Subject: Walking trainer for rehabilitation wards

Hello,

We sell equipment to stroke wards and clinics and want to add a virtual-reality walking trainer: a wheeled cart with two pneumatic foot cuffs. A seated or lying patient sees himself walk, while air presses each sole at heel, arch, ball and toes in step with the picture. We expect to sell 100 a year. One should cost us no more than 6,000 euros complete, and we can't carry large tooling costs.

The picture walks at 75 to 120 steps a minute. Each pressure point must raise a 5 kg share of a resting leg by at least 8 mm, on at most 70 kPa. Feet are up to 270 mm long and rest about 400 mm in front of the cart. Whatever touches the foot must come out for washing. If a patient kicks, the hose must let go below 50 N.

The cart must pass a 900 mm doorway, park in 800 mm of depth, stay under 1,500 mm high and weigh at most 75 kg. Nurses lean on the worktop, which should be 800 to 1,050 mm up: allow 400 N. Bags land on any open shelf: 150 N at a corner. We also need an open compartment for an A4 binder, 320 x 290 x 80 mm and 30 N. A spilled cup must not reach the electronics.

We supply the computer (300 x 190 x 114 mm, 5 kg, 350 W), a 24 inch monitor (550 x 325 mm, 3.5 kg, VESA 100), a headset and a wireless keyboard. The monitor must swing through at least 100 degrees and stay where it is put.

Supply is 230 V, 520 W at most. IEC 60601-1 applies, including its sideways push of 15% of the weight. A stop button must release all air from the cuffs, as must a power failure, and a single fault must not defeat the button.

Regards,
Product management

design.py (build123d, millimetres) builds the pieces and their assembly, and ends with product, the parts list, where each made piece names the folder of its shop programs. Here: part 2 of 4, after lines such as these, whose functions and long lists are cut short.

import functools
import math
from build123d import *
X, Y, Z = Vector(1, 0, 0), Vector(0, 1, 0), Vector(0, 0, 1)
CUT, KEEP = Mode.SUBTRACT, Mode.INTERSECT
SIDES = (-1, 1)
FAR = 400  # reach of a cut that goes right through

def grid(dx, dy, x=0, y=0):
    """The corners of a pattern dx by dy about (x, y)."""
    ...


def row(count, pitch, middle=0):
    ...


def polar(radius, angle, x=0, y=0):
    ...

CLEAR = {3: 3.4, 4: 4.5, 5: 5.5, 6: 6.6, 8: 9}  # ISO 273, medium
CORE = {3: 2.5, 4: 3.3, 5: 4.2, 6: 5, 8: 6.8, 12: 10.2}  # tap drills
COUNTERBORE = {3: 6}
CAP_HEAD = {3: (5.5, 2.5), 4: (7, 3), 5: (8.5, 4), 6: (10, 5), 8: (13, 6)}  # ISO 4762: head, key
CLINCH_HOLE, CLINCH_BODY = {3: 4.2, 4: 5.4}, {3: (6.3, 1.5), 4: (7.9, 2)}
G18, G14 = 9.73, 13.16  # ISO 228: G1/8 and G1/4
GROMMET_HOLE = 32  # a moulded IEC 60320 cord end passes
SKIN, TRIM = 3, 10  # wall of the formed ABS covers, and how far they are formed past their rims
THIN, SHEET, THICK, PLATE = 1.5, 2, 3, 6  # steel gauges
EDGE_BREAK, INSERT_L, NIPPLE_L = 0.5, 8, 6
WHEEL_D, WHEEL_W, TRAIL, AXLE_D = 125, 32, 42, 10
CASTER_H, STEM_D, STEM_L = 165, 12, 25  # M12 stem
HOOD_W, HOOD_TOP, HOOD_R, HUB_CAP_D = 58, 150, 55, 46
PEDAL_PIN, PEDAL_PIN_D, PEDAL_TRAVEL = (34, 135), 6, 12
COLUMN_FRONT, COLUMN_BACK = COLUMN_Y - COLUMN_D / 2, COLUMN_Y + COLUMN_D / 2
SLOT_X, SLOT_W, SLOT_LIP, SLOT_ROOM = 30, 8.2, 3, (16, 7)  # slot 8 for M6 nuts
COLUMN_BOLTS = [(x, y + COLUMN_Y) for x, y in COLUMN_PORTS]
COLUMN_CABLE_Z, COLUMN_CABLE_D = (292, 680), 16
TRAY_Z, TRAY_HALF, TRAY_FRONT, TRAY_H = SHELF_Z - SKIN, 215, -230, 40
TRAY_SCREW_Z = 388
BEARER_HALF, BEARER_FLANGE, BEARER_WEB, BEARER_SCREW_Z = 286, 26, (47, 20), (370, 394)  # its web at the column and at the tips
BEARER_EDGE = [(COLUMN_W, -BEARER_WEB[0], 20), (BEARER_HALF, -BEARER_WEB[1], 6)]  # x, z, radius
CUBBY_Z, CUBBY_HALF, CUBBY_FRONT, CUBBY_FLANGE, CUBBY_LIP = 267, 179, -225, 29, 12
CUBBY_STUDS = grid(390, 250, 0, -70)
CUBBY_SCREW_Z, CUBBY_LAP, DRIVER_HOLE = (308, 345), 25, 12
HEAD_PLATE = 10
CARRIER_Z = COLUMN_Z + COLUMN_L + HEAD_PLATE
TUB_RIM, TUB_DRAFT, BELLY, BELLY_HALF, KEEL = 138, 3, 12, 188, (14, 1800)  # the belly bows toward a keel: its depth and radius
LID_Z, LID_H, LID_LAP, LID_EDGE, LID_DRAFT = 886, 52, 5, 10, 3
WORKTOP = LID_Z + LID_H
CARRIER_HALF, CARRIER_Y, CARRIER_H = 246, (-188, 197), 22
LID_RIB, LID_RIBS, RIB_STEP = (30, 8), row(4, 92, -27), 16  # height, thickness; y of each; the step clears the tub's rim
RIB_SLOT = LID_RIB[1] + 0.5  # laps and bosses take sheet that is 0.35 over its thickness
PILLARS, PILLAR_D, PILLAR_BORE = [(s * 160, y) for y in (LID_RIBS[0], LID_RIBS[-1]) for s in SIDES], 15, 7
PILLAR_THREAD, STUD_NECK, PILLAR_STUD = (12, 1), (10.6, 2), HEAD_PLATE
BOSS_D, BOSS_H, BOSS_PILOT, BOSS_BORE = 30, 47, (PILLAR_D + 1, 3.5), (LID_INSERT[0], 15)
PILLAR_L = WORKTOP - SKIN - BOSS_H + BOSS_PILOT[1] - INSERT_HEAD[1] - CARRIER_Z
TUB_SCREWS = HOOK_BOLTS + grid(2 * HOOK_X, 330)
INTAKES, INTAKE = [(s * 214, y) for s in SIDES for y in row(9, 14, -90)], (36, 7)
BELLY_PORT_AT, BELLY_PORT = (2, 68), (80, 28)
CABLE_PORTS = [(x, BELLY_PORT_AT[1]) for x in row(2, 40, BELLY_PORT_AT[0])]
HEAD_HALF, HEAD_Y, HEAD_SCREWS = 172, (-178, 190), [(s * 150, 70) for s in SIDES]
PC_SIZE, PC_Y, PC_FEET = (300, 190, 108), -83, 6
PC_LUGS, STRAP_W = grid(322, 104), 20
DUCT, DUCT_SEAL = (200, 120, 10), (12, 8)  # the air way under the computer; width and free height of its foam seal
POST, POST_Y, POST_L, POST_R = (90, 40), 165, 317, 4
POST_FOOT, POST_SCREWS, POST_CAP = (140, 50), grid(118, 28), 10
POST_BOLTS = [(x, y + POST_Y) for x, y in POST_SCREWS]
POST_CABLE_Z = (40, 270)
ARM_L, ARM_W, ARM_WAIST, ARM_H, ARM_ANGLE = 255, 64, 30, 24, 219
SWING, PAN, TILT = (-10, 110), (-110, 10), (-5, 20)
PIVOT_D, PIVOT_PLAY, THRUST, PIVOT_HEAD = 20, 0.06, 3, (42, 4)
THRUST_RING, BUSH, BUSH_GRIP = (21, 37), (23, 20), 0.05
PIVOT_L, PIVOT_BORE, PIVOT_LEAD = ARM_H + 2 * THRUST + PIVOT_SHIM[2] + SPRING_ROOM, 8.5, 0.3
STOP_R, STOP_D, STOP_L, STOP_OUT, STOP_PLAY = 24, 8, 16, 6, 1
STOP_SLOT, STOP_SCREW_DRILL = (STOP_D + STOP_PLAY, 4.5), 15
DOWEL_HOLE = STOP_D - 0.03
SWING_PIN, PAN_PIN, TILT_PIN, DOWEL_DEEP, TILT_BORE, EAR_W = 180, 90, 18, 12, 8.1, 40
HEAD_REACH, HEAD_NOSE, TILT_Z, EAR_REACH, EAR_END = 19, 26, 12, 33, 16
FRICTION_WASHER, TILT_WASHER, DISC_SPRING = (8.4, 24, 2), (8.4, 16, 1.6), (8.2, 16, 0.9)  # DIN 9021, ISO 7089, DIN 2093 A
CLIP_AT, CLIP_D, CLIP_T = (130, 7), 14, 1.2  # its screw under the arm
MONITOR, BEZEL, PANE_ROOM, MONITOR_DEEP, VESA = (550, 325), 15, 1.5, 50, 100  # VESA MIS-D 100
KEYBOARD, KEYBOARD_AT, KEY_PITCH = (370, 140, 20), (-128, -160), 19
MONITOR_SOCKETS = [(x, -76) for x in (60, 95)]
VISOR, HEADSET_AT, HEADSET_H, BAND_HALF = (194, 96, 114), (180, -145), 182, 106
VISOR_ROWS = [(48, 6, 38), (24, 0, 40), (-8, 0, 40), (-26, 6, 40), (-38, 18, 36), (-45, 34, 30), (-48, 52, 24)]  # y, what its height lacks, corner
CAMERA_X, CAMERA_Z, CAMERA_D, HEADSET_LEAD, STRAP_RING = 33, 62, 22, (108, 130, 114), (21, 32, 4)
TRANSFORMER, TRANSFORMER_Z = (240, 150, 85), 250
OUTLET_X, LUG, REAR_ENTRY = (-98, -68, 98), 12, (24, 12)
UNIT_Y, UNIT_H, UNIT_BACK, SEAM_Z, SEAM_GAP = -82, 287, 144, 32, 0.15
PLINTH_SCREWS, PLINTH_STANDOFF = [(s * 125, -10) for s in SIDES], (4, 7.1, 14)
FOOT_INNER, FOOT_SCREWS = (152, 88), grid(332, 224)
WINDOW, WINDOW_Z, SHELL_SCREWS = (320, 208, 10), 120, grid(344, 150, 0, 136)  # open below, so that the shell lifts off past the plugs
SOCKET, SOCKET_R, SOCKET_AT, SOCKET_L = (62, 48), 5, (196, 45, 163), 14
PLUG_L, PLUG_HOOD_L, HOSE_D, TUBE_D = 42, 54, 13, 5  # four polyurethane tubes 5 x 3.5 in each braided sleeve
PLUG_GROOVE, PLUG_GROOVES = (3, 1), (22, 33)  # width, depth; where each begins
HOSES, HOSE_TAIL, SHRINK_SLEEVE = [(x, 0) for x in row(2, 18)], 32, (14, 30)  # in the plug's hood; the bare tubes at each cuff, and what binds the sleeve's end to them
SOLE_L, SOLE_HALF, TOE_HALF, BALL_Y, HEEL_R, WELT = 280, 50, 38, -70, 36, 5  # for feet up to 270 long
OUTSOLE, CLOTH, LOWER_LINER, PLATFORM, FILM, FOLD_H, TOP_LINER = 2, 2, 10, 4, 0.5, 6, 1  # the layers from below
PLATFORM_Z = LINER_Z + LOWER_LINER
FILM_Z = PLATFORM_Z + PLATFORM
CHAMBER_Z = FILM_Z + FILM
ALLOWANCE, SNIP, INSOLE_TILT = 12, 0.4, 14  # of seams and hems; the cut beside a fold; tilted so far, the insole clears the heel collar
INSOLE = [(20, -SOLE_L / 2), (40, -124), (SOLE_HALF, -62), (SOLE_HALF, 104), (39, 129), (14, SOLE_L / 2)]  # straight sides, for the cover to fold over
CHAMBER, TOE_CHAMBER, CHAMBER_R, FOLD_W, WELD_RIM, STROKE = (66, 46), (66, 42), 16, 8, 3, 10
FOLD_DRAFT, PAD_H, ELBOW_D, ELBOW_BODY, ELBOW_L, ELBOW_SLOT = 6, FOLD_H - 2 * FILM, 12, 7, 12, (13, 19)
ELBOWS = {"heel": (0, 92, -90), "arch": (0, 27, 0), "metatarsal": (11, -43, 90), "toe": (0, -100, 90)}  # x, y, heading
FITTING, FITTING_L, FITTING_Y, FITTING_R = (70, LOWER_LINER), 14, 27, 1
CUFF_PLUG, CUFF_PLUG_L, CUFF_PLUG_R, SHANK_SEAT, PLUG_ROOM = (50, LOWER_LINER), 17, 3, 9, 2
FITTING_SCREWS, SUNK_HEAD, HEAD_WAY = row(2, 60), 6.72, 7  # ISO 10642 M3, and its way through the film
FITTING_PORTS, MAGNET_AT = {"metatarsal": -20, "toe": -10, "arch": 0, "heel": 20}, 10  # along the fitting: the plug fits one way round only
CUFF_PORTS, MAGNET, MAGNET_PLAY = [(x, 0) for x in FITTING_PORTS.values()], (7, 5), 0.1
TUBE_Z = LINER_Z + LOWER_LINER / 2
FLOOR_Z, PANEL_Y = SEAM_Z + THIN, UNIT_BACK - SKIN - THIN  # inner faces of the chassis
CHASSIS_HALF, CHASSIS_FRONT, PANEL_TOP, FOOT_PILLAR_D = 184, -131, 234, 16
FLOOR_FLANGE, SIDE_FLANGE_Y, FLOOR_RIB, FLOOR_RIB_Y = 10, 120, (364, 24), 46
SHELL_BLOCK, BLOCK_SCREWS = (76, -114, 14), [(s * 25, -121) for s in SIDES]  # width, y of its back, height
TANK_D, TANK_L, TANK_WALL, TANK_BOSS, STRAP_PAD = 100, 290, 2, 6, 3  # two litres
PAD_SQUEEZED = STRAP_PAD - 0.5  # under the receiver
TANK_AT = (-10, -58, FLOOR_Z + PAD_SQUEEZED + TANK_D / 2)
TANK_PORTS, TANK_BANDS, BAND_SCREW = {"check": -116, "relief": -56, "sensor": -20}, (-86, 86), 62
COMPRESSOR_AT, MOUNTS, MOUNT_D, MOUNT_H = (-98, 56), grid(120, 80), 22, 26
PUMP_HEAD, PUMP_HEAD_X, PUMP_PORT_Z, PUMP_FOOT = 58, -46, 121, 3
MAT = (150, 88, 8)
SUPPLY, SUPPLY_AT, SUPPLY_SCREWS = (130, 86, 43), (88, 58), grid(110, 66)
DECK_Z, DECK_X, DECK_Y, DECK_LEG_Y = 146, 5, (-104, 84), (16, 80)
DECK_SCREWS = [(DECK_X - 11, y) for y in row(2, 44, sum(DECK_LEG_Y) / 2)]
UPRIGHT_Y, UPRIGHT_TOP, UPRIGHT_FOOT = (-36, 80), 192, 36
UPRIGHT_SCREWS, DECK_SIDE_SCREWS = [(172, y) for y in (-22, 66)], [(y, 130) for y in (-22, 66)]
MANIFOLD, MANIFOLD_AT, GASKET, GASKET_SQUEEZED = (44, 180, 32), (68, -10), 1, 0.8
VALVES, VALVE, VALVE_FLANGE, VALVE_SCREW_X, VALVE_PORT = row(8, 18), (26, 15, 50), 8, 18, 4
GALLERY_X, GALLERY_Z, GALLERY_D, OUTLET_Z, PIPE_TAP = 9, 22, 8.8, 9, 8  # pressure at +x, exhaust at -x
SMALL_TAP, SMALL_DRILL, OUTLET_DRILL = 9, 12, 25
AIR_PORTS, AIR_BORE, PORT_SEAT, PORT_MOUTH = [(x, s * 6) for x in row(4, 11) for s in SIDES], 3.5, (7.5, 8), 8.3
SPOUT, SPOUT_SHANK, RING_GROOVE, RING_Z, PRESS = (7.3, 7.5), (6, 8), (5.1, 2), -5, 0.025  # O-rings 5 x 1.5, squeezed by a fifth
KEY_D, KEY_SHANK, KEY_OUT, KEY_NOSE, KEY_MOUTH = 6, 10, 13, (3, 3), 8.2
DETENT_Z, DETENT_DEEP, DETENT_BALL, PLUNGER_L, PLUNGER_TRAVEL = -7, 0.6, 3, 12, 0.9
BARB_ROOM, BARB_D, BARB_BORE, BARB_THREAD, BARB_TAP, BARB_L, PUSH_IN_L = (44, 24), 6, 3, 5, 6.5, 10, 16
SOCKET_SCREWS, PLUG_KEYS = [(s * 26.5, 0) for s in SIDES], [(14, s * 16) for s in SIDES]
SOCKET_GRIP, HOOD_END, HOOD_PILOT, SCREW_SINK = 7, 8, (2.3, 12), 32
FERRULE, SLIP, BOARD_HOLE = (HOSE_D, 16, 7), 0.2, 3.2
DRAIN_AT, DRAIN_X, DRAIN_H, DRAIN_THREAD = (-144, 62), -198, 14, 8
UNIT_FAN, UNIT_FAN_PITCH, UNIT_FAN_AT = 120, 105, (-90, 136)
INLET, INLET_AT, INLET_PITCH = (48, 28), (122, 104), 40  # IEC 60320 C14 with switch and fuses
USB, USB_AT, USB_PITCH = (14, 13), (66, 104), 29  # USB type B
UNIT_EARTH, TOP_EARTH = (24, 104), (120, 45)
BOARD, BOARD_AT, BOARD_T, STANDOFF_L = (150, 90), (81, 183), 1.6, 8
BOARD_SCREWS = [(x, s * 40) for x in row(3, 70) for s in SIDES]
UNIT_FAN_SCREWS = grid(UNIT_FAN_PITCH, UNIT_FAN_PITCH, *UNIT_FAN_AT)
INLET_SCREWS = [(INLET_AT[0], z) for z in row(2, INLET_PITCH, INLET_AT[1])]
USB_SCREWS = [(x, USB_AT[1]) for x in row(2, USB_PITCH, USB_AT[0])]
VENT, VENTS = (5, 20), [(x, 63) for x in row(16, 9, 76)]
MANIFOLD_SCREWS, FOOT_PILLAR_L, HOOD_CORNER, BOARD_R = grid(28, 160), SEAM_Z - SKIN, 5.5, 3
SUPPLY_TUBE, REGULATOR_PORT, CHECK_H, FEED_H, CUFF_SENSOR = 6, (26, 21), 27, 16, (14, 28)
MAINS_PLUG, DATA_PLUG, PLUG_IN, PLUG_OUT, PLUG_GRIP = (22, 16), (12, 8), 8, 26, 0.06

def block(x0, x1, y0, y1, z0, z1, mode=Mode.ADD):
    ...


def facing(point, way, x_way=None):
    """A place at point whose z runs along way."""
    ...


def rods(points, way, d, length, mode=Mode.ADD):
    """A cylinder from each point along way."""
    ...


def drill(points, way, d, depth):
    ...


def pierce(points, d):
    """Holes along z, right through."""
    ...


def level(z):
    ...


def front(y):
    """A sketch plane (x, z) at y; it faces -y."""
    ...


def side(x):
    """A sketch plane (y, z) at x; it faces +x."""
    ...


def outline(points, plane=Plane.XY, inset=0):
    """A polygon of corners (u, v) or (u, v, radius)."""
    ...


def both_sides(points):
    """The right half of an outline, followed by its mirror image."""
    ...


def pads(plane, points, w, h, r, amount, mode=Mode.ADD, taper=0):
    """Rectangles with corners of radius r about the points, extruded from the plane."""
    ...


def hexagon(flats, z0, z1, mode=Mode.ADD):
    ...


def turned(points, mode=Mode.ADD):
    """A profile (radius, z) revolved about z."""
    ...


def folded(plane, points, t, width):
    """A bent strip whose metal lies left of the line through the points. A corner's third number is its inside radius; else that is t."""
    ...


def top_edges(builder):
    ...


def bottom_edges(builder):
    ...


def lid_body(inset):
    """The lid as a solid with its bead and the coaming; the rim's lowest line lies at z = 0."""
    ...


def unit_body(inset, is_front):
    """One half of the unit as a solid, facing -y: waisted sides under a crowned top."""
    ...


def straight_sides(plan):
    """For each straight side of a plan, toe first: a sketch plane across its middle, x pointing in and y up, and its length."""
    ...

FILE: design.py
# ---------------------------------------------------------------- Bought: casters, monitor, keyboard, headset


def make_caster_stem():
    with BuildPart() as stem:
        turned([(0, HOOD_TOP - 14), (10, HOOD_TOP - 14), (10, HOOD_TOP), (HOOD_W / 2 - 1, HOOD_TOP), (HOOD_W / 2 - 1, CASTER_H - 5, 6), (0, CASTER_H - 5)])
        hexagon(36, CASTER_H - 5, CASTER_H)
        rods([(0, 0, CASTER_H)], Z, STEM_D, STEM_L)
        chamfer(top_edges(stem), 1)
    return stem.part


def make_caster_hood():
    half, axle = HOOD_W / 2, (TRAIL, WHEEL_D / 2)
    with BuildPart() as hood:
        with BuildSketch(Plane.XZ):
            add(outline([(-half - 1, HOOD_TOP), (-half - 1, 72), polar(HOOD_R, 222, *axle), axle, polar(HOOD_R, 55, *axle), (68, HOOD_TOP, 14)]))
            with Locations(axle):
                Circle(HOOD_R)
        extrude(amount=half, both=True)
        extrude(outline([(-half, -half, half - 1), (FAR, -half), (FAR, half), (-half, half, half - 1)]), FAR, mode=KEEP)
        with Locations((TRAIL, 0, 0)):
            for s in SIDES:  # the cheeks taper toward the tread
                extrude(outline([(TRAIL + 26, s * half), (TRAIL + HOOD_R + 2, s * (half - 9)), (TRAIL + HOOD_R + 2, s * half)]), HOOD_TOP, dir=Z, mode=CUT)
        rods([(TRAIL, -WHEEL_W / 2 - 1, WHEEL_D / 2)], Y, WHEEL_D + 5, WHEEL_W + 2, CUT)
        block(PEDAL_PIN[0] - 9, FAR, -WHEEL_W / 2 - 1, WHEEL_W / 2 + 1, WHEEL_D / 2, PEDAL_PIN[1] + 9, CUT)
        block(52, FAR, -WHEEL_W / 2 - 1, WHEEL_W / 2 + 1, WHEEL_D / 2, HOOD_TOP, CUT)
        drill([(0, 0, HOOD_TOP)], -Z, 20.1, 14)
        drill([(TRAIL, -half, WHEEL_D / 2)], Y, AXLE_D, HOOD_W)
        drill([(PEDAL_PIN[0], -half, PEDAL_PIN[1])], Y, PEDAL_PIN_D + 0.1, HOOD_W)
    return hood.part


def make_caster_axle():
    """The axle with its two dark caps, along z."""
    half = HOOD_W / 2
    with BuildPart() as axle:
        turned([(0, 0), (AXLE_D / 2, 0), (AXLE_D / 2, half), (HUB_CAP_D / 2, half), (HUB_CAP_D / 2 - 2, half + 1.5), (0, half + 1.5)])
        mirror(about=Plane.XY)
    return axle.part


def make_caster_wheel():
    bore, half, rim = AXLE_D / 2 + 0.05, WHEEL_W / 2, WHEEL_D / 2
    with BuildPart() as wheel:
        turned([(bore, 0), (rim, 0), (rim, half, 10), (rim - 14, half), (rim - 16, 5), (18, 5), (16, half + 0.8), (bore, half + 0.8)])
        mirror(about=Plane.XY)
    return wheel.part


def make_caster_pedal():
    """Brake pedal, about its pin; trodden down, its shoe meets the tread."""
    shoe = Vector(TRAIL - PEDAL_PIN[0], -WHEEL_W / 2, WHEEL_D / 2 - PEDAL_PIN[1]).rotate(Axis.Y, -PEDAL_TRAVEL) + Z * (WHEEL_D / 2 + 4)
    with BuildPart() as pedal:
        extrude(outline([(-6, -6, 4), (34, -4), (58, -12), (66, -4), (50, 12, 8), (22, 12), (18, 9), (-6, 6, 4)], Plane.XZ), WHEEL_W / 2, both=True)
        extrude(outline([(44, -1), (78, -12, 2), (80, -5, 2), (46, 9, 2)], Plane.XZ), WHEEL_W / 2 + 7, both=True)
        rods([shoe], Y, 8, WHEEL_W)
        rods([(0, -HOOD_W / 2 - 1, 0)], Y, PEDAL_PIN_D, HOOD_W + 2)
        for s in SIDES:
            rods([(0, s * (HOOD_W / 2 + 0.1), 0)], Y * s, 15, 1.5)
    return pedal.part


def make_monitor():
    """Case about the middle of its VESA face; the screen looks toward -y."""
    w, h = MONITOR
    with BuildPart() as case:
        pads(front(18 - MONITOR_DEEP), [(0, 0)], w, h, 4, 18)
        with BuildSketch(front(18 - MONITOR_DEEP)):
            RectangleRounded(w - 60, h - 40, 30)
        with BuildSketch(front(0)):
            RectangleRounded(w - 230, h - 130, 20)
        loft()
        block(BEZEL - w / 2, w / 2 - BEZEL, -MONITOR_DEEP, 6 - MONITOR_DEEP, BEZEL + 2 - h / 2, h / 2 - BEZEL, CUT)
        drill([(x, 0, z) for x, z in grid(VESA, VESA)], -Y, 4, 10)
        for point, size in zip(MONITOR_SOCKETS, (MAINS_PLUG, DATA_PLUG)):
            sockets(front(-PLUG_IN), [point], size)
        pads(front(0), [(x, 80) for x in row(24, 10)], 4, 18, 2, 2, CUT)
        pads(front(-MONITOR_DEEP), [(w / 2 - 10, 10 - h / 2)], 3, 8, 1.5, -1, CUT)  # the power lamp's window
        rods([(x, 9 - MONITOR_DEEP, -h / 2) for x in row(5, 14, w / 2 - 50)], -Z, 7, 1)
    return case.part


def make_screen():
    x, z = (size / 2 - BEZEL - PANE_ROOM for size in MONITOR)
    with BuildPart() as screen:
        block(-x, x, 3 - MONITOR_DEEP, 6 - MONITOR_DEEP, 2 - z, z)
    return screen.part


def make_keyboard():
    """Wireless keyboard with a touch pad at its right."""
    w, d, h = KEYBOARD
    deck = Plane((0, 0, h - 4), x_dir=X, z_dir=(0, *polar(1, 93)))
    with BuildPart() as keyboard:
        pads(level(0), [(0, 0)], w, d, 12, h + 4)
        split(bisect_by=deck, keep=Keep.BOTTOM)
        fillet(top_edges(keyboard) + bottom_edges(keyboard), 3)
        columns, (space, *rows) = row(14, KEY_PITCH, -44), row(6, KEY_PITCH)
        keys = [(x, y) for x in columns for y in rows] + [(x, space) for x in columns[:4] + columns[9:]]
        with BuildSketch(deck):
            with Locations(*keys):
                Rectangle(KEY_PITCH - 3, KEY_PITCH - 3)
            with Locations((columns[6], space)):
                Rectangle(5 * KEY_PITCH - 3, KEY_PITCH - 3)
        extrude(amount=3)
        pads(deck, [(w / 2 - 49, -6)], 76, 100, 4, -0.8, CUT)
    return keyboard.part


def make_visor():
    """Headset's front, on the worktop at z = 0: two cameras, tracking dimples, the top strap's triangular ring, and a lens cup for each eye."""
    w, d, h = VISOR
    with BuildPart() as visor:
        for y, less, r in VISOR_ROWS:
            with BuildSketch(front(y)), Locations((0, h / 2)):
                RectangleRounded(w - 1.5 * less, h - less, r)
        loft(ruled=True)
        half, high, bar = STRAP_RING
        for inset, mode in ((0, Mode.ADD), (bar, CUT)):
            extrude(outline([(-half, h - bar), (half, h - bar), (0, h + high, 1.5 * bar)], front(d / 2 - bar), inset), bar, dir=-Y, mode=mode)
        drill([(s * CAMERA_X, -d / 2, CAMERA_Z) for s in SIDES], Y, CAMERA_D, 4)
        with Locations(*[(x, -d / 2 - 5, z) for x, z in ((0, 79), (0, 35), (-44, 42), (44, 42))]):
            Sphere(7, mode=CUT)
        drill([(s * CAMERA_X, d / 2, CAMERA_Z) for s in SIDES], -Y, 48, 14)
        extrude(outline(both_sides([(22, -1), (6, 36, 5)]), front(d / 2)), 40, dir=-Y, mode=CUT)
    return visor.part


def make_camera():
    with BuildPart() as camera:
        turned([(0, 0), (CAMERA_D / 2, 0), (CAMERA_D / 2, 5), (7, 5), (6, 4), (0, 4)])
    return camera.part


def make_headband():
    """Face cushion, rigid band with its rear cradle and dial, top strap, earphones and cable guide."""
    w, d, h = VISOR
    band = Plane((0, d / 2, h / 2), x_dir=X, z_dir=(0, *polar(1, 100)))
    with BuildPart() as headband:
        pads(front(d / 2), [(0, h / 2)], w - 10, h - 8, 36, -22)
        pads(front(d / 2), [(0, h / 2)], w - 46, h - 40, 22, -22, CUT)
        folded(band.offset(-14), both_sides([(w / 2 - 8, 8), (BAND_HALF, 70, 60), (BAND_HALF - 6, 200, 80)]), 8, 28)
        with BuildPart() as cradle:
            with BuildSketch(front(FAR)), Locations((0, 92)):
                Ellipse(BAND_HALF, 60)
            extrude(amount=FAR - 170)
            with BuildPart(mode=KEEP):
                rods([(0, 150, 0)], Z, 2 * BAND_HALF - 14, FAR)
                rods([(0, 150, 0)], Z, 2 * BAND_HALF - 50, FAR, CUT)
        rods([(0, 240, 90)], Y, 38, 18)
        folded(side(-18), [(d / 2 + 8, h - 12), (100, HEADSET_H - 4, 45), (170, HEADSET_H - 4, 90), (238, 138)], 4, 36)
        for s in SIDES:
            with BuildPart() as earphone:
                rods([(s * (BAND_HALF + 6), 128, 44)], X * s, 60, 26)
                fillet(earphone.edges().filter_by(GeomType.CIRCLE), 9)
            block(s * (BAND_HALF - 6), s * (BAND_HALF + 18), 120, 136, 58, 80)
        rods([(HEADSET_LEAD[0], 96, HEADSET_LEAD[2])], Y, 18, HEADSET_LEAD[1] - 96)
        extrude(outline([(BAND_HALF - 8, 70), (BAND_HALF - 2, 70), (HEADSET_LEAD[0] + 2, HEADSET_LEAD[2]), (HEADSET_LEAD[0] - 6, HEADSET_LEAD[2])], front(118)), 14, dir=-Y)
    return headband.part


# ---------------------------------------------------------------- Frame under the covers


def tray(half, ends, height):
    """A tray of SHEET on z = 0 with four flanges and open corners."""
    gap = 2 * SHEET + 1
    folded(front(ends[1] - gap), both_sides([(-half, height), (-half, 0)]), SHEET, ends[1] - ends[0] - 2 * gap)
    folded(side(gap - half), [(ends[0], height), (ends[0], 0), (ends[1], 0), (ends[1], height)], SHEET, 2 * (half - gap))


def make_shelf_tray():
    """Carries the shelf skin on its top, z = 0; the rear flange bolts to the column."""
    with BuildPart() as shelf:
        tray(TRAY_HALF, (TRAY_FRONT, COLUMN_FRONT), TRAY_H)
        mirror(about=Plane.XY, mode=Mode.REPLACE)
        block(-FAR, FAR, TRAY_FRONT + SHEET, COLUMN_FRONT - SHEET, -TRAY_H, -TRAY_H / 2, CUT)
        pierce([(x, y + UNIT_Y) for x, y in FOOT_SCREWS], CLEAR[6])
        pierce(CUBBY_STUDS, 5)
        screws = [(s * SLOT_X, 0, TRAY_SCREW_Z - TRAY_Z) for s in SIDES]
        drill(screws, Y, CLEAR[6], FAR)
        drill(screws, -Y, 12, FAR)  # way in for screws and driver
    return shelf.part


def make_shelf_bearer():
    """An angle across the column's back, y = 0; its top, z = 0, carries the rear edge and corners of the shelf skin."""
    with BuildPart() as bearer:
        folded(side(-BEARER_HALF), [(BEARER_FLANGE, 0), (0, 0), (0, -BEARER_WEB[0])], SHEET, 2 * BEARER_HALF)
        extrude(outline(both_sides([*BEARER_EDGE, (BEARER_HALF, 0)]), front(0)), BEARER_FLANGE, dir=Y, mode=KEEP)
        fillet(bearer.edges().filter_by(Axis.Z).group_by(Axis.Y)[-1], 12)
        drill([(s * SLOT_X, 0, z - TRAY_Z) for s in SIDES for z in BEARER_SCREW_Z], Y, CLEAR[6], SHEET)
    return bearer.part


def make_cubby_back():
    """Spot-welded to the cubby's walls and floor, and bolted to the column: with it the cubby braces the shelf."""
    with BuildPart() as back:
        tray(CUBBY_HALF - THIN, (THIN, TRAY_Z - TRAY_H - CUBBY_Z - 1), CUBBY_LAP)
        pierce([(s * SLOT_X, z - CUBBY_Z) for s in SIDES for z in CUBBY_SCREW_Z], CLEAR[6])
    return back.part


def computer_screws():
    return shifted(PC_LUGS, (0, PC_Y))


def make_carrier():
    with BuildPart() as carrier:
        tray(CARRIER_HALF, CARRIER_Y, CARRIER_H)
        pierce(COLUMN_BOLTS, CLEAR[8])
        pierce(HEAD_SCREWS + POST_BOLTS, CLEAR[6])
        pierce(computer_screws(), CLEAR[5])
        pierce(PILLARS, PILLAR_D + 2)
        pierce(TUB_SCREWS, CLINCH_HOLE[4])
        pads(level(0), [(0, PC_Y)], *DUCT, SHEET, CUT)
        pierce(CABLE_PORTS, GROMMET_HOLE)
        pierce([TOP_EARTH], 4)
        pads(level(0), INTAKES, *INTAKE, INTAKE[1] / 2, SHEET, CUT)
    return carrier.part


def make_head_plate():
    """On the column: the lid's pillars, the computer and the post all screw into it."""
    with BuildPart() as plate:
        extrude(outline(both_sides([(HEAD_HALF, HEAD_Y[0], 12), (HEAD_HALF, PILLARS[-1][1] + 20, 12), (80, HEAD_Y[1], 20)])), HEAD_PLATE)
        pierce(COLUMN_BOLTS, CLEAR[8])
        pierce(HEAD_SCREWS + POST_BOLTS, 6)
        pierce(computer_screws(), 5)
        pierce(PILLARS, PILLAR_THREAD[0])
        pads(level(0), [BELLY_PORT_AT], BELLY_PORT[0] + 2, 42, 21, HEAD_PLATE, CUT)
        pads(level(0), [(0, PC_Y)], *DUCT, HEAD_PLATE, CUT)
    return plate.part


def make_intake_seal():
    """Squeezed between carrier and computer, so that this breathes room air only."""
    (w, length, r), (wide, high) = DUCT, DUCT_SEAL
    with BuildPart() as seal:
        pads(level(0), [(0, 0)], w + 2 * wide, length + 2 * wide, r + wide, high)
        pads(level(0), [(0, 0)], *DUCT, high, CUT)
    return seal.part


def make_lid_boss():
    """A rib and a spar cross in its slots, and bear on their floor."""
    with BuildPart() as boss:
        rods([(0, 0, 0)], Z, BOSS_D, BOSS_H)
        chamfer(bottom_edges(boss), 1)
        drill([(0, 0, 0)], Z, *BOSS_PILOT)
        drill([(0, 0, 0)], Z, *BOSS_BORE)
        with Locations((0, 0, BOSS_H)), PolarLocations(0, 2, 0, 180):
            Box(FAR, RIB_SLOT, 2 * LID_RIB[0], mode=CUT)
    return boss.part


def lid_beam(way, aside, laps, edge):
    """A beam on edge under the worktop, from skirt to skirt along way; its y runs down. At each lap it is halved from that edge."""
    (high, thick), under = LID_RIB, LID_H - SKIN
    tip, (root, toe) = WORKTOP - SKIN - CARRIER_Z - TUB_RIM - 1, (LID_EDGE - SKIN, 2)
    ends = []
    for s in SIDES:
        reach = max(point.dot(way * s) for point, _ in lid_body(SKIN).find_intersection_points(Axis(aside + Z * (under - 2 * root), way)))
        top, end = (reach + (down - 2 * root) * math.tan(math.radians(LID_DRAFT)) for down in (0, tip))
        ends += [(s * top, 0, root), (s * end, tip), (s * (end - RIB_STEP), tip, toe), (s * (end - 2 * RIB_STEP), high, toe)][::s]
    with BuildPart() as beam:
        extrude(outline(ends), thick, dir=Z)
        with Locations(*[(lap, edge) for lap in laps]):
            Box(RIB_SLOT, high, FAR, mode=CUT)
    return beam.part


def make_lid_rib():
    """Runs across the lid, over both spars; cemented to them, the worktop and the skirt."""
    return lid_beam(X, Vector(), [x for x, _ in PILLARS[:2]], LID_RIB[0])


def make_lid_spar():
    """Runs from the front skirt to the rear one through two bosses, and carries the ribs."""
    return lid_beam(Y, X * (PILLARS[-1][0] + LID_RIB[1] / 2), LID_RIBS, 0)


def make_lid_pillar():
    """A tube that stands on the head plate, clear of the carrier, and stays screwed into it, M12 x 1; the lid's screw comes up through it and draws the insert's head down on it."""
    r, stud, neck, bore = PILLAR_D / 2, PILLAR_THREAD[0] / 2, STUD_NECK[0] / 2, PILLAR_BORE / 2
    with BuildPart() as pillar:
        turned([(bore, -PILLAR_STUD), (neck, -PILLAR_STUD), (stud, stud - neck - PILLAR_STUD), (stud, -STUD_NECK[1]), (neck, -STUD_NECK[1]), (neck, 0), (r, 0),
                (r, PILLAR_L - 1), (r - 1, PILLAR_L), (bore, PILLAR_L)])
    return pillar.part


# ---------------------------------------------------------------- Monitor mount


def make_post_foot():
    with BuildPart() as foot:
        pads(level(0), [(0, 0)], *POST_FOOT, 6, PLATE)
        pierce(POST_SCREWS, CLEAR[6])
        pierce([(0, 0)], 16)
    return foot.part


def make_post():
    with BuildPart() as post:
        pads(level(0), [(0, 0)], *POST, POST_R, POST_L)
        pads(level(0), [(0, 0)], POST[0] - 2 * SHEET, POST[1] - 2 * SHEET, POST_R - SHEET, POST_L, CUT)
        drill([(0, 0, z) for z in POST_CABLE_Z], -Y, GROMMET_HOLE, FAR)
    return post.part


def make_post_cap():
    with BuildPart() as cap:
        pads(level(0), [(0, 0)], *POST, POST_R, POST_CAP)
        pierce([(0, 0)], 8)
        pierce([polar(STOP_R, SWING_PIN)], DOWEL_HOLE)
    return cap.part


def stop_slot(x, radius, start, end, pin=STOP_D):
    """The curved slot in which a stop pin runs from one angle to another about (x, 0)."""
    spare = math.degrees(STOP_PLAY / 2 / radius)
    with BuildSketch() as slot:
        with BuildLine(mode=Mode.PRIVATE) as arc:
            CenterArc((x, 0), radius, start + spare, end - start - 2 * spare)
        SlotArc(arc.edge(), pin + STOP_PLAY)
    return slot.sketch


def arm_slots():
    """The stop slots of the swing, under the arm, and of the pan, on top of it."""
    swing, pan = SWING_PIN - ARM_ANGLE, PAN_PIN - ARM_ANGLE
    return stop_slot(0, STOP_R, swing - SWING[1], swing - SWING[0]), stop_slot(ARM_L, STOP_R, pan + PAN[0], pan + PAN[1])


def arm_plan():
    with BuildSketch() as plan:
        with Locations((0, 0), (ARM_L, 0)):
            Circle(ARM_W / 2)
        with Locations((ARM_L / 2, 0)):
            Rectangle(ARM_L, ARM_WAIST)
        fillet([v for v in plan.vertices() if abs(abs(v.Y) - ARM_WAIST / 2) < 0.01], 30)
    return plan.sketch


def make_arm():
    deep = STOP_SLOT[1]
    with BuildPart() as arm:
        extrude(arm_plan(), ARM_H)
        pierce([(0, 0)], BUSH[0])
        chamfer(arm.edges().filter_by(Plane.XY), EDGE_BREAK)
        pierce([(ARM_L, 0)], 8)
        drill([CLIP_AT], Z, CORE[4], SMALL_DRILL)
        drill([CLIP_AT], Z, 4, SMALL_TAP)
        for slot, z in zip(arm_slots(), (0, ARM_H - deep)):
            with BuildSketch(level(z)):
                add(slot)
            extrude(amount=deep, dir=Z, mode=CUT)
    return arm.part


def head_plan():
    with BuildSketch() as plan:
        Circle(ARM_W / 2)
        Rectangle(ARM_W, HEAD_REACH + HEAD_NOSE, align=(Align.CENTER, Align.MAX))
        fillet(plan.vertices().group_by(Axis.Y)[0], 3)
    return plan.sketch


def make_tilt_head():
    with BuildPart() as head:
        extrude(head_plan(), ARM_H)
        pierce([(0, 0)], BUSH[0])
        chamfer(head.edges().filter_by(Plane.XY), EDGE_BREAK)
        pierce([polar(STOP_R, PAN_PIN)], DOWEL_HOLE)
        drill([(-FAR, -HEAD_REACH, TILT_Z)], X, TILT_BORE, 2 * FAR)
        for d, deep in ((CORE[5], STOP_SCREW_DRILL), (5, DOWEL_DEEP)):  # for the screw whose head ends the tilt
            drill([(-ARM_W / 2, -HEAD_REACH - TILT_PIN, TILT_Z)], X, d, deep)
    return head.part


def make_pivot_sleeve():
    """Screwed down hard, it sets the room in which the disc spring presses the thrust washers: the joint turns at about 7 N m."""
    r, (flange, high) = (PIVOT_D - PIVOT_PLAY) / 2, PIVOT_HEAD
    with BuildPart() as sleeve:
        turned([(PIVOT_BORE / 2, 0), (r - PIVOT_LEAD, 0), (r, PIVOT_LEAD), (r, PIVOT_L), (flange / 2, PIVOT_L), (flange / 2, PIVOT_L + high), (PIVOT_BORE / 2, PIVOT_L + high)])
        chamfer(sleeve.edges().filter_by(GeomType.CIRCLE).group_by(SortBy.RADIUS)[-1], EDGE_BREAK)
    return sleeve.part


def make_vesa_bracket():
    """About the middle of the monitor's back."""
    ear, hole, bar, wing = ARM_W / 2 + FRICTION_WASHER[2] + THICK, THICK + EAR_REACH, VESA / 2 - 12, VESA / 2 + 12
    web = ear - 2 * THICK - 1
    with BuildPart() as bracket:
        folded(level(-EAR_W / 2), both_sides([(-ear, hole + EAR_END), (-ear, 0)]), THICK, EAR_W)
        fillet(bracket.edges().filter_by(Axis.X).group_by(Axis.Y)[-1], EAR_END)
        extrude(outline(both_sides([(wing, -wing, 6), (wing, -bar, 6), (web, -bar, 6), (web, bar, 6), (wing, bar, 6), (wing, wing, 6)]), front(0)), THICK, dir=Y)
        drill([(x, 0, z) for x, z in grid(VESA, VESA)], Y, CLEAR[4], THICK)
        drill([(-FAR, hole, 0)], X, TILT_BORE + 0.2, 2 * FAR)
        with BuildSketch(side(0)):
            add(stop_slot(hole, TILT_PIN, 180 + TILT[0], 180 + TILT[1], CAP_HEAD[5][0]))
        extrude(amount=FAR, dir=-X, mode=CUT)
    return bracket.part


# ---------------------------------------------------------------- Inside the pneumatic unit


def shifted(points, by):
    return [(x + by[0], y + by[1]) for x, y in points]


def band_screws():
    return shifted([(x, s * BAND_SCREW) for x in TANK_BANDS for s in SIDES], TANK_AT)

def make_chassis():
    """Flanged floor and vented rear panel in one piece."""
    hem, flank = SEAM_Z - FLOOR_FLANGE, CHASSIS_HALF + THIN + 1
    with BuildPart() as chassis:
        folded(side(-CHASSIS_HALF), [(CHASSIS_FRONT + THIN, hem), (CHASSIS_FRONT + THIN, SEAM_Z), (PANEL_Y + THIN, SEAM_Z), (PANEL_Y + THIN, PANEL_TOP)], THIN, 2 * CHASSIS_HALF)
        fillet(chassis.edges().filter_by(Axis.Y).group_by(Axis.Z)[-1], 6)
        folded(front(SIDE_FLANGE_Y), both_sides([(-flank, hem), (-flank, SEAM_Z)]), THIN, 2 * SIDE_FLANGE_Y)
        pierce(FOOT_SCREWS, CLEAR[6])
        pierce(BLOCK_SCREWS + shifted(MOUNTS, COMPRESSOR_AT) + shifted(SUPPLY_SCREWS, SUPPLY_AT), CLEAR[4])
        pierce(band_screws() + DECK_SCREWS + UPRIGHT_SCREWS, CLINCH_HOLE[4])
        pierce(PLINTH_SCREWS, PLINTH_STANDOFF[1])
        with BuildSketch(front(PANEL_Y)):
            for points, d in ((SHELL_SCREWS + UNIT_FAN_SCREWS, CLINCH_HOLE[4]), (shifted(BOARD_SCREWS, BOARD_AT) + INLET_SCREWS, CLINCH_HOLE[3]),
                              (USB_SCREWS, CLEAR[3]), ([UNIT_EARTH], 4), ([DRAIN_AT], 13.6)):
                with Locations(*points):
                    Circle(d / 2)
            for point, (w, h) in ((INLET_AT, INLET), (USB_AT, USB)):
                with Locations(point):
                    RectangleRounded(w + 0.5, h + 0.5, 1)
            for z in row(12, 9):
                with Locations((UNIT_FAN_AT[0], UNIT_FAN_AT[1] + z)):
                    SlotOverall(2 * round(math.sqrt((UNIT_FAN / 2 - 3) ** 2 - z**2)), VENT[0])
            with Locations(*VENTS):
                SlotOverall(VENT[1], VENT[0], rotation=90)
        extrude(amount=THIN, dir=Y, mode=CUT)
    return chassis.part


def make_floor_rib():
    """A channel spot-welded under the floor, z = 0, from flange to flange: it keeps the floor's own resonance above the compressor's speed."""
    length, wide = FLOOR_RIB
    with BuildPart() as rib:
        folded(side(-length / 2), both_sides([(wide / 2, -FLOOR_FLANGE), (wide / 2, 0)]), THIN, length)
    return rib.part


def make_foot_pillar():
    with BuildPart() as pillar:
        rods([(0, 0, 0)], Z, FOOT_PILLAR_D, FOOT_PILLAR_L)
        chamfer(pillar.edges().filter_by(GeomType.CIRCLE), EDGE_BREAK)
        pierce([(0, 0)], 6)
    return pillar.part


def make_shell_block():
    """Cemented inside the front shell; two screws draw it down on the chassis."""
    wide, back, high = SHELL_BLOCK
    with BuildPart() as boss:
        block(-wide / 2, wide / 2, -FAR, back, FLOOR_Z, FLOOR_Z + high)
        add(unit_body(SKIN, True), mode=KEEP)
        pierce(BLOCK_SCREWS, 5)
    return boss.part


def make_tank_band():
    half, top = TANK_D / 2, PAD_SQUEEZED + TANK_D
    with BuildPart() as band:
        folded(side(-STRAP_W / 2), [(-BAND_SCREW - 7, 0), (-half, 0), (-half, top - half)], THIN, STRAP_W)
        mirror(about=Plane.XZ)
        with BuildSketch(side(-STRAP_W / 2)), Locations((0, top - half)):
            Circle(half + THIN)
            Circle(half, mode=CUT)
            Rectangle(FAR, FAR, align=(Align.CENTER, Align.MAX), mode=CUT)
        extrude(amount=STRAP_W)
        pierce([(0, s * BAND_SCREW) for s in SIDES], CLEAR[5])
    return band.part


def make_strap_pad():
    with BuildPart() as pad:
        pads(level(0), [(0, 0)], 30, 50, 3, STRAP_PAD)
    return pad.part


def make_acoustic_mat():
    with BuildPart() as mat:
        pads(level(0), [(0, 0)], *MAT[:2], 4, MAT[2])
        pads(level(0), grid(*MAT[:2]), 60, 40, 8, MAT[2], CUT)
    return mat.part


def make_deck():
    """Bridges the supply and carries the manifold."""
    right, gap = SOCKET_AT[0] - THICK, 2 * THIN + 1
    under = DECK_Z - THIN
    with BuildPart() as deck:
        folded(front(DECK_LEG_Y[1]), [(DECK_X - 20, FLOOR_Z), (DECK_X + THIN, FLOOR_Z), (DECK_X + THIN, under), (right / 2, under)], THIN, DECK_LEG_Y[1] - DECK_LEG_Y[0])
        folded(front(UPRIGHT_Y[1]), [(right / 2, under), (right - THIN, under), (right - THIN, DECK_Z - 26)], THIN, UPRIGHT_Y[1] - UPRIGHT_Y[0])
        extrude(outline([(DECK_X + gap, DECK_Y[1], 3), (DECK_X + gap, 0, 10), (40, DECK_Y[0], 6), (110, DECK_Y[0], 10), (right - gap, -44, 6), (right - gap, DECK_Y[1], 3)], level(under)), THIN)
        pierce(DECK_SCREWS, CLEAR[5])
        pierce(shifted(MANIFOLD_SCREWS, MANIFOLD_AT), CLEAR[4])
        drill([(right, y, z) for y, z in DECK_SIDE_SCREWS], -X, CLINCH_HOLE[4], THIN)
    return deck.part


def make_upright():
    """Carries the hose socket and the deck's right edge."""
    x, y, z = SOCKET_AT
    with BuildPart() as upright:
        folded(front(UPRIGHT_Y[1]), [(x - UPRIGHT_FOOT, FLOOR_Z), (x, FLOOR_Z), (x, UPRIGHT_TOP)], THICK, UPRIGHT_Y[1] - UPRIGHT_Y[0])
        fillet(upright.edges().filter_by(Axis.X).group_by(Axis.Z)[-1], 6)
        pierce(UPRIGHT_SCREWS, CLEAR[5])
        drill([(x, u, v) for u, v in DECK_SIDE_SCREWS], -X, CLEAR[5], THICK)
        drill([(x, y + u, z + v) for u, v in SOCKET_SCREWS], -X, CLINCH_HOLE[3], THICK)
        pads(side(x), [(y, z)], *BARB_ROOM, 4, -THICK, CUT)
    return upright.part


def valve_holes(*xs):
    return [(x, y) for x in xs for y in VALVES]


def make_manifold():
    """A pressure and an exhaust gallery run its length; each valve's middle port leads to an outlet at +x."""
    w, length, h = MANIFOLD
    with BuildPart() as manifold:
        block(-w / 2, w / 2, -length / 2, length / 2, 0, h)
        drill([(s * GALLERY_X, -FAR, GALLERY_Z) for s in SIDES], Y, GALLERY_D, 2 * FAR)
        for end in SIDES:
            drill([(s * GALLERY_X, end * length / 2, GALLERY_Z) for s in SIDES], Y * -end, G18, PIPE_TAP)
        outlets = [(w / 2, y, OUTLET_Z) for y in VALVES]
        drill(outlets, -X, GALLERY_D, OUTLET_DRILL)
        drill(outlets, -X, G18, PIPE_TAP)
        drill([(x, y, h) for x, y in valve_holes(-GALLERY_X, GALLERY_X)], -Z, VALVE_PORT, h - GALLERY_Z)
        drill([(x, y, h) for x, y in valve_holes(0)], -Z, VALVE_PORT, h - OUTLET_Z)
        screws = [(x, y, h) for x, y in valve_holes(-VALVE_SCREW_X, VALVE_SCREW_X)]
        drill(screws, -Z, CORE[3], SMALL_DRILL)
        drill(screws, -Z, 3, SMALL_TAP)
        drill(MANIFOLD_SCREWS, Z, CORE[4], SMALL_DRILL)
        drill(MANIFOLD_SCREWS, Z, 4, SMALL_TAP)
    return manifold.part


def make_valve_gasket():
    with BuildPart() as gasket:
        pads(level(0), [(0, 0)], MANIFOLD[0], 2 * VALVES[-1] + 20, 2, GASKET)
        pierce(valve_holes(-VALVE_SCREW_X, VALVE_SCREW_X), CLEAR[3])
        pierce(valve_holes(*row(3, GALLERY_X)), CLEAR[VALVE_PORT])
    return gasket.part


def make_hose_socket():
    """Eight bores along z for the plug's nipples, and two for its key pins, each with a ball plunger. It lies within the shell, which lifts off over it."""
    with BuildPart() as socket:
        pads(level(0), [(0, 0)], *SOCKET, SOCKET_R, SOCKET_L)
        chamfer(top_edges(socket) + bottom_edges(socket), EDGE_BREAK)
        pierce(AIR_PORTS, BARB_D)
        with Locations(level(SOCKET_L)):
            with Locations(*AIR_PORTS):
                CounterSinkHole(PORT_SEAT[0] / 2, PORT_MOUTH / 2, PORT_SEAT[1], 60)
            with Locations(*PLUG_KEYS):
                CounterSinkHole((KEY_D + SLIP) / 2, KEY_MOUTH / 2, counter_sink_angle=90)
            with Locations(*SOCKET_SCREWS):
                CounterBoreHole(CLEAR[3] / 2, COUNTERBORE[3] / 2, SOCKET_L - SOCKET_GRIP)
        drill([(x, y, SOCKET_L + DETENT_Z) for x, y in PLUG_KEYS], X, 5, FAR)
    return socket.part


def plug_waist():
    """Width, height and corner of the plug in its grooves."""
    return *[size - 2 * PLUG_GROOVE[1] for size in SOCKET], SOCKET_R - PLUG_GROOVE[1]


def make_hose_plug():
    """Pushed in and pulled out by hand, with about 60 N. Its face, z = 0, carries eight nipples and, off centre, two key pins."""
    with BuildPart() as plug:
        pads(level(0), [(0, 0)], *SOCKET, SOCKET_R, PLUG_L)
        chamfer(top_edges(plug) + bottom_edges(plug), EDGE_BREAK)
        with BuildSketch(*[level(z) for z in PLUG_GROOVES]):
            Rectangle(FAR, FAR)
            RectangleRounded(*plug_waist(), mode=CUT)
        extrude(amount=PLUG_GROOVE[0], mode=CUT)
        pierce(AIR_PORTS, CORE[BARB_D])
        drill([(x, y, PLUG_L) for x, y in AIR_PORTS], -Z, BARB_D, BARB_TAP)
        drill(AIR_PORTS, Z, SPOUT_SHANK[0], DOWEL_DEEP)
        pierce(SOCKET_SCREWS, CLEAR[3])
        drill(SOCKET_SCREWS, Z, COUNTERBORE[3], SCREW_SINK)
        drill(PLUG_KEYS, Z, KEY_D, DOWEL_DEEP)
    return plug.part


def make_port_nipple():
    """Its shank is pressed into the plug up to the shoulder, z = 0; its O-ring stays in the groove."""
    (body, out), (shank, length), (groove, wide) = [(d / 2, along) for d, along in (SPOUT, SPOUT_SHANK, RING_GROOVE)]
    bore, shank = AIR_BORE / 2, shank + PRESS / 2
    with BuildPart() as nipple:
        turned([(bore, -out), (body - EDGE_BREAK, -out), (body, EDGE_BREAK - out), (body, RING_Z - wide / 2), (groove, RING_Z - wide / 2), (groove, RING_Z + wide / 2),
                (body, RING_Z + wide / 2), (body, 0), (shank, 0), (shank, length - EDGE_BREAK), (shank - EDGE_BREAK, length), (bore, length)])
    return nipple.part


def make_key_pin():
    """Its pointed nose leads the nipples in, and a plunger's ball drops into its groove; z = 0 is the plug's face."""
    r = (KEY_D + PRESS) / 2
    with BuildPart() as pin:
        turned([(0, -KEY_OUT), (KEY_NOSE[0] / 2, -KEY_OUT), (r, KEY_NOSE[1] - KEY_OUT), (r, KEY_SHANK - EDGE_BREAK), (r - EDGE_BREAK, KEY_SHANK), (0, KEY_SHANK)])
        with Locations((0, 0, DETENT_Z)):
            Torus((KEY_D + DETENT_BALL) / 2 - DETENT_DEEP, DETENT_BALL / 2, mode=CUT)
    return pin.part


def make_plug_hood():
    """Covers the barbs; a ferrule on each hose's sleeve bears on its end wall."""
    with BuildPart() as hood:
        pads(level(0), [(0, 0)], *SOCKET, SOCKET_R, PLUG_HOOD_L)
        chamfer(top_edges(hood) + bottom_edges(hood), EDGE_BREAK)
        pads(level(0), [(0, 0)], *BARB_ROOM, HOOD_CORNER, PLUG_HOOD_L - HOOD_END, CUT)
        pierce(HOSES, HOSE_D + SLIP)
        drill(SOCKET_SCREWS, Z, *HOOD_PILOT)
    return hood.part


def make_control_board():
    with BuildPart() as board:
        pads(level(0), [(0, 0)], *BOARD, BOARD_R, BOARD_T)
        pierce(BOARD_SCREWS, BOARD_HOLE)
    return board.part


# ---------------------------------------------------------------- Inside the cuffs


def insole_plan(inset=0, z=0):
    return outline(both_sides(INSOLE), level(z), inset)


def tube_way(chamber):
    """In the right cuff's plan: from the fitting's barb to the chamber's elbow, straight or round one corner."""
    x, y, heading = ELBOWS[chamber]
    port = FITTING_Y + FITTING_PORTS[chamber]
    return [(SOLE_HALF - FITTING_L - BARB_L, port), *[(x, port)] * (y != port), polar(ELBOW_L, heading, x, y)]


def make_lower_liner():
    """Firm closed-cell foam, set in to leave room for the cover's hem. Its channels are open below, so that every tube can be reached; turned over for the left cuff."""
    with BuildPart() as liner:
        with BuildSketch():
            add(insole_plan(ALLOWANCE))
            for chamber, (x, y, _) in ELBOWS.items():
                start, *corner, end = tube_way(chamber)
                with BuildLine(mode=Mode.PRIVATE) as way:
                    Polyline((SOLE_HALF, start[1]), *corner, (x, y))
                    for point in corner:
                        fillet(way.vertices().sort_by_distance(point)[0], min(math.dist(point, start), math.dist(point, end)))
                SlotArc(way.wire(), TUBE_D, mode=CUT)
                with Locations((x, y)):
                    Circle(ELBOW_BODY / 2, mode=CUT)
            with Locations((SOLE_HALF, FITTING_Y)):
                Rectangle(2 * FITTING_L, FITTING[0], mode=CUT)
                Rectangle(2 * (FITTING_L + BARB_L), CUFF_PLUG[0], mode=CUT)
        extrude(amount=LOWER_LINER)
    return liner.part


def fitting_screws(sides=SIDES):
    """On those edges of the sole."""
    return [(s * (SOLE_HALF - FITTING_L / 2), FITTING_Y + y) for s in sides for y in FITTING_SCREWS]


def elbows(s):
    """Place and heading of each elbow in the left or right cuff."""
    return [(s * x, y, (90 + s * (heading - 90)) % 360) for x, y, heading in ELBOWS.values()]


def make_platform():
    """Pierced for either foot; the elbows pass through its slots when they are already welded to the film."""
    with BuildPart() as platform:  # ABS, which takes the cement
        extrude(insole_plan(), PLATFORM)
        wide, length = ELBOW_SLOT
        with BuildSketch(), Locations(*[Pos(polar((length - wide) / 2, heading, x, y)) * Rot(0, 0, heading) for s in SIDES for x, y, heading in elbows(s)]):
            SlotOverall(length, wide)
        extrude(amount=PLATFORM, mode=CUT)
        with Locations(*[(x, y, PLATFORM) for x, y in fitting_screws()]):
            CounterSinkHole(CLEAR[3] / 2, SUNK_HEAD / 2, counter_sink_angle=90)
    return platform.part


def make_bladder_film():
    """The floor of all four chambers."""
    with BuildPart() as film:
        extrude(insole_plan(), FILM)
        pierce([elbow[:2] for elbow in ELBOWS.values()], TUBE_D)
        pierce(fitting_screws([1]), HEAD_WAY)
    return film.part


def chamber_body(size, inset):
    """A chamber's top as a solid: a ring fold that unrolls as the middle rises."""
    w, length = size
    with BuildPart() as body:
        pads(level(0), [(0, 0)], w - 2 * inset, length - 2 * inset, CHAMBER_R - inset, FOLD_H - inset, taper=FOLD_DRAFT)
        well = FOLD_W - inset * math.tan(math.radians(45 - FOLD_DRAFT))
        pads(level(2 * FILM - inset), [(0, 0)], w - 2 * well, length - 2 * well, CHAMBER_R - well, FOLD_H, CUT, taper=-FOLD_DRAFT)
        fillet(body.edges().group_by(Axis.Z)[-1], 2.5 - inset)
    return body.part


def chamber_top(size):
    half_w, half_l = (v / 2 + WELD_RIM for v in size)
    with BuildPart() as top:
        block(-half_w, half_w, -half_l, half_l, 0, FILM)
        add(chamber_body(size, 0))
        add(chamber_body(size, FILM), mode=CUT)
    return top.part


def make_chamber():
    return chamber_top(CHAMBER)


def make_toe_chamber():
    return chamber_top(TOE_CHAMBER)


def chamber_pad(size):
    with BuildPart() as pad:
        pads(level(0), [(0, 0)], size[0] - 2 * FOLD_W, size[1] - 2 * FOLD_W, CHAMBER_R - FOLD_W, PAD_H)
    return pad.part


def make_pad():
    return chamber_pad(CHAMBER)


def make_toe_pad():
    return chamber_pad(TOE_CHAMBER)


def make_top_liner():
    """Washable cover of waterproof stretch knit, its darts sewn shut at the corners. It closes the chambers in, and draws each raised pad back; its elastic hem grips under the platform."""
    t, top, hem = TOP_LINER, CHAMBER_Z + FOLD_H, ALLOWANCE - TOP_LINER
    with BuildPart() as liner:
        extrude(insole_plan(t + SNIP, top), t)
        for plane, length in straight_sides(insole_plan(t)):
            with BuildPart():
                folded(plane.offset(SNIP - length / 2), [(t, top + t), (-2 * t, top + t), (-2 * t, PLATFORM_Z - t), (hem, PLATFORM_Z - t)], t, length - 2 * SNIP)
                mitres = both_sides([(length / 2, -hem), (length / 2, 0), ((length - hem) / 2, hem)])
                extrude(outline(mitres, Plane(plane.origin, plane.z_dir, Z)), FAR, mode=KEEP)
        block(-FAR, FAR, *row(2, FITTING[0] + 2, FITTING_Y), 0, PLATFORM_Z + t + SNIP, CUT)
    return liner.part


def make_cuff_fitting():
    """Socket for the hose's plug, screwed under the platform's edge: a pull ends here, and the tubes on its barbs carry none. Its bores run along z."""
    with BuildPart() as fitting:
        pads(level(0), [(0, 0)], *FITTING, FITTING_R, FITTING_L)
        pierce(CUFF_PORTS, BARB_D)
        with Locations(level(FITTING_L)), Locations(*CUFF_PORTS):
            CounterSinkHole(PORT_SEAT[0] / 2, PORT_MOUTH / 2, PORT_SEAT[1], 60)
        drill([(MAGNET_AT, 0, FITTING_L)], -Z, MAGNET[0] + MAGNET_PLAY, MAGNET[1])
        drill([(x, -FAR, FITTING_L / 2) for x in FITTING_SCREWS], Y, 3, 2 * FAR)
    return fitting.part


def make_cuff_plug():
    """Its face, z = 0, carries four nipples and a magnet. It lets go at about 30 N, well before the tubes leave their barbs."""
    with BuildPart() as plug:
        pads(level(0), [(0, 0)], *CUFF_PLUG, CUFF_PLUG_R, CUFF_PLUG_L)
        chamfer(top_edges(plug) + bottom_edges(plug), EDGE_BREAK)
        pierce(CUFF_PORTS, CORE[BARB_D])
        drill([(x, y, CUFF_PLUG_L) for x, y in CUFF_PORTS], -Z, BARB_D, BARB_TAP)
        drill(CUFF_PORTS, Z, SPOUT_SHANK[0], SHANK_SEAT)
        drill([(MAGNET_AT, 0)], Z, MAGNET[0] + MAGNET_PLAY, MAGNET[1])
    return plug.part


# ---------------------------------------------------------------- Bought: air


def make_compressor():
    """Oil-free rocking-piston pump, its eccentric on the shaft of a 24 V motor."""
    axis_z, half = 40, PUMP_HEAD / 2
    with BuildPart() as pump:
        rods([(-18, 0, axis_z)], X, 62, 92)
        rods([(-76, 0, axis_z)], X, 66, 58)
        fillet(pump.edges().filter_by(GeomType.CIRCLE).group_by(Axis.X)[0] + pump.edges().filter_by(GeomType.CIRCLE).group_by(Axis.X)[-1], 6)
        rods([(PUMP_HEAD_X, 0, axis_z)], Z, 46, PUMP_PORT_Z - axis_z)
        rods([(PUMP_HEAD_X, 0, z) for z in row(5, 6, 92)], Z, 54, 2)
        pads(level(PUMP_PORT_Z - 10), [(PUMP_HEAD_X, 0)], PUMP_HEAD, PUMP_HEAD, 6, 20)
        for x, y in MOUNTS[2:]:
            pads(level(0), [(x, 0)], 16, 2 * y + 16, 8, PUMP_FOOT)
            block(x - 8, x + 8, -20, 20, 0, 20)
        pierce(MOUNTS, CLEAR[4])
        drill([(PUMP_HEAD_X, -half, PUMP_PORT_Z)], Y, G18, PIPE_TAP)
        drill([(PUMP_HEAD_X + half, 0, PUMP_PORT_Z)], -X, G18, PIPE_TAP)
    return pump.part


def make_spring_mount():
    """A coil spring between two rubber caps, as the compressor's weight leaves it, 4 short of free. On four of them it bounces at 8 Hz and rocks at 15 Hz at most."""
    cap, coil = MOUNT_D / 2, MOUNT_D / 2 - 1.5
    with BuildPart() as mount:
        turned([(2, 0), (cap, 0), (cap, 6), (coil, 6), (coil, MOUNT_H - 4), (cap, MOUNT_H - 4), (cap, MOUNT_H), (2, MOUNT_H), (2, MOUNT_H + 10), (0, MOUNT_H + 10), (0, 6), (2, 6)])
    return mount.part


def tank_ports():
    """Mouth and outward way of each G1/4 port."""
    ports = {name: (Vector(x, 0, TANK_D / 2 + TANK_BOSS), Z) for name, x in TANK_PORTS.items()}
    return ports | {name: (X * s * (TANK_L / 2 + TANK_BOSS), X * s) for name, s in (("drain", -1), ("outlet", 1))}


def make_receiver():
    with BuildPart() as tank:
        for wall, mode in ((0, Mode.ADD), (TANK_WALL, CUT)):
            with BuildPart(mode=mode) as drum:
                rods([(wall - TANK_L / 2, 0, 0)], X, TANK_D - 2 * wall, TANK_L - 2 * wall)
                fillet(drum.edges().filter_by(GeomType.CIRCLE), 18 - wall)
        for mouth, way in tank_ports().values():
            rods([mouth], -way, 20, 12)
            drill([mouth], -way, G14, 12)
    return tank.part


def nipple(thread, flats, bore):
    """Pipe thread below z = 0 and a hexagon above it."""
    rods([(0, 0, 0)], -Z, thread, NIPPLE_L)
    hexagon(flats, 0, 6)
    drill([(0, 0, -NIPPLE_L)], Z, bore, NIPPLE_L + 3)


def push_in(tube, thread=G18, flats=13):
    with BuildPart() as fitting:
        nipple(thread, flats, tube - 1)
        rods([(0, 0, 0)], Z, tube + 6, PUSH_IN_L)
        pierce([(0, 0)], tube)
    return fitting.part


def elbow(thread, flats, high):
    """Push-in elbow for 6 mm tube, its mouth toward +x."""
    with BuildPart() as fitting:
        nipple(thread, flats, 5)
        rods([(0, 0, 6)], Z, 12.5, high + 1)
        rods([(0, 0, high)], X, 12, PUSH_IN_L)
        drill([(0, 0, 0)], Z, 5, high)
        drill([(-2, 0, high)], X, SUPPLY_TUBE, FAR)
    return fitting.part


def cartridge(thread, flats, d, length):
    """A screw-in unit with a round body: filter, silencer, relief valve or sensor."""
    with BuildPart() as unit:
        nipple(thread, flats, 4)
        rods([(0, 0, 6)], Z, d, length - 6)
        chamfer(top_edges(unit), d / 8)
    return unit.part


def make_drain_cock():
    """Its body lies on z = 0 inside the panel, its mouth toward +x; the water leaves through the screw cap outside."""
    with BuildPart() as cock:
        add(elbow(G14, 17, DRAIN_H))
        rods([(0, 0, 0)], -Z, G14, DRAIN_THREAD)
        rods([(0, 0, 0)], -Z, 11, DRAIN_THREAD + 12)
        drill([(0, 0, -DRAIN_THREAD)], -Z, 3, FAR)
    return cock.part


def make_vent_valve():
    """Without power it shuts off the receiver and vents the manifold's pressure gallery. It screws into that along z, its coil toward +y, its inlet toward +x."""
    with BuildPart() as valve:
        nipple(G18, 13, 5)
        pads(level(6), [(0, 0)], 20, 20, 3, 2 * (FEED_H - 6))
        rods([(0, 10, FEED_H)], Y, 18, 32)
        rods([(0, 0, FEED_H)], X, 12, PUSH_IN_L)
        drill([(0, 0, FEED_H)], X, SUPPLY_TUBE, FAR)
    return valve.part


def make_regulator():
    """Proportional control valve; it screws into the receiver along z, its coil toward +y, its outlet toward -x."""
    with BuildPart() as valve:
        nipple(G14, 17, 6)
        pads(level(6), [(0, 0)], 30, 30, 3, 2 * (REGULATOR_PORT[1] - 6))
        rods([(0, 15, REGULATOR_PORT[1])], Y, 26, 30)
        rods([(0, 0, REGULATOR_PORT[1])], -X, 12, REGULATOR_PORT[0])
        drill([(-15, 0, REGULATOR_PORT[1])], -X, SUPPLY_TUBE, FAR)
    return valve.part


def make_solenoid_valve():
    w, d, h = VALVE
    with BuildPart() as valve:
        pads(level(0), [(0, 0)], MANIFOLD[0], d, 2, VALVE_FLANGE)
        pads(level(0), [(0, 0)], w, d, 2, h - 6)
        pads(level(0), [(0, 0)], 10, 7, 1, h)
        pierce([(s * VALVE_SCREW_X, 0) for s in SIDES], CLEAR[3])
        drill([(x, 0) for x in row(3, GALLERY_X)], Z, VALVE_PORT, 5)
    return valve.part


def make_barb():
    with BuildPart() as barb:
        turned([(0, -BARB_THREAD), (BARB_D / 2, -BARB_THREAD), (BARB_D / 2, 0), (2, 0), (2, 6.5), (2.4, 6.5), (1.75, BARB_L), (0, BARB_L)])
        hexagon(8, 0, 3)
        pierce([(0, 0)], BARB_BORE)
    return barb.part


def make_bladder_port():
    """Weld-on elbow: its flange lies under z = 0, its barbed spigot points to +x."""
    drop, r = FILM_Z - TUBE_Z, ELBOW_BODY / 2
    with BuildPart() as port:
        turned([(0, 0), (ELBOW_D / 2, 0), (ELBOW_D / 2, -1), (r, -1), (r, -drop - r), (0, -drop - r)])
        rods([(0, 0, -drop)], X, 4, ELBOW_L - 3.5)
        with Locations(facing((ELBOW_L, 0, -drop), X)):
            Cone(2.4, 1.75, 3.5, align=(Align.CENTER, Align.CENTER, Align.MAX))
        drill([(0, 0, 0)], -Z, 4, drop + 2)
        drill([(0, 0, -drop)], X, BARB_BORE, ELBOW_L)
    return port.part


# ---------------------------------------------------------------- Bought: electrics


def sockets(plane, points, size):
    """Pockets that take the noses of plugs."""
    pads(plane, points, *size, 2, -PLUG_IN, CUT)


def plug(size):
    with BuildPart() as moulding:
        pads(level(0), [(0, 0)], size[0] + PLUG_GRIP, size[1] + PLUG_GRIP, 2, -PLUG_IN)
        pads(level(0), [(0, 0)], size[0] + 1, size[1] + 2, 3, PLUG_OUT - 8)
        rods([(0, 0, 0)], Z, size[1] / 2 + 3, PLUG_OUT)
    return moulding.part


def column_box(size, corner):
    """A case on the column's back, y = 0, with a lug above and below it."""
    w, d, h = size
    pads(front(0), [(0, h / 2)], w, h, corner, -d)
    pads(front(0), [(0, h / 2)], 2 * SLOT_X + 20, h + 2 * LUG + 18, 5, -SHEET)
    drill([(x, 0, z) for x, z in grid(2 * SLOT_X, h + 2 * LUG, 0, h / 2)], Y, CLEAR[6], SHEET)


def make_transformer():
    w, d, h = TRANSFORMER
    with BuildPart() as case:
        column_box(TRANSFORMER, 8)
        pads(front(d), [(60, h / 2)], *MAINS_PLUG, 2, 14, CUT)  # IEC 60320 C14
        pads(front(d), [(25, h / 2)], 20, 28, 2, -4)
        pads(front(d), [(x, h / 2) for x in row(8, 10, -50)], 4, h - 30, 2, 2, CUT)
        drill([(0, 0, COLUMN_CABLE_Z[0] - TRANSFORMER_Z)], Y, *REAR_ENTRY)
    return case.part
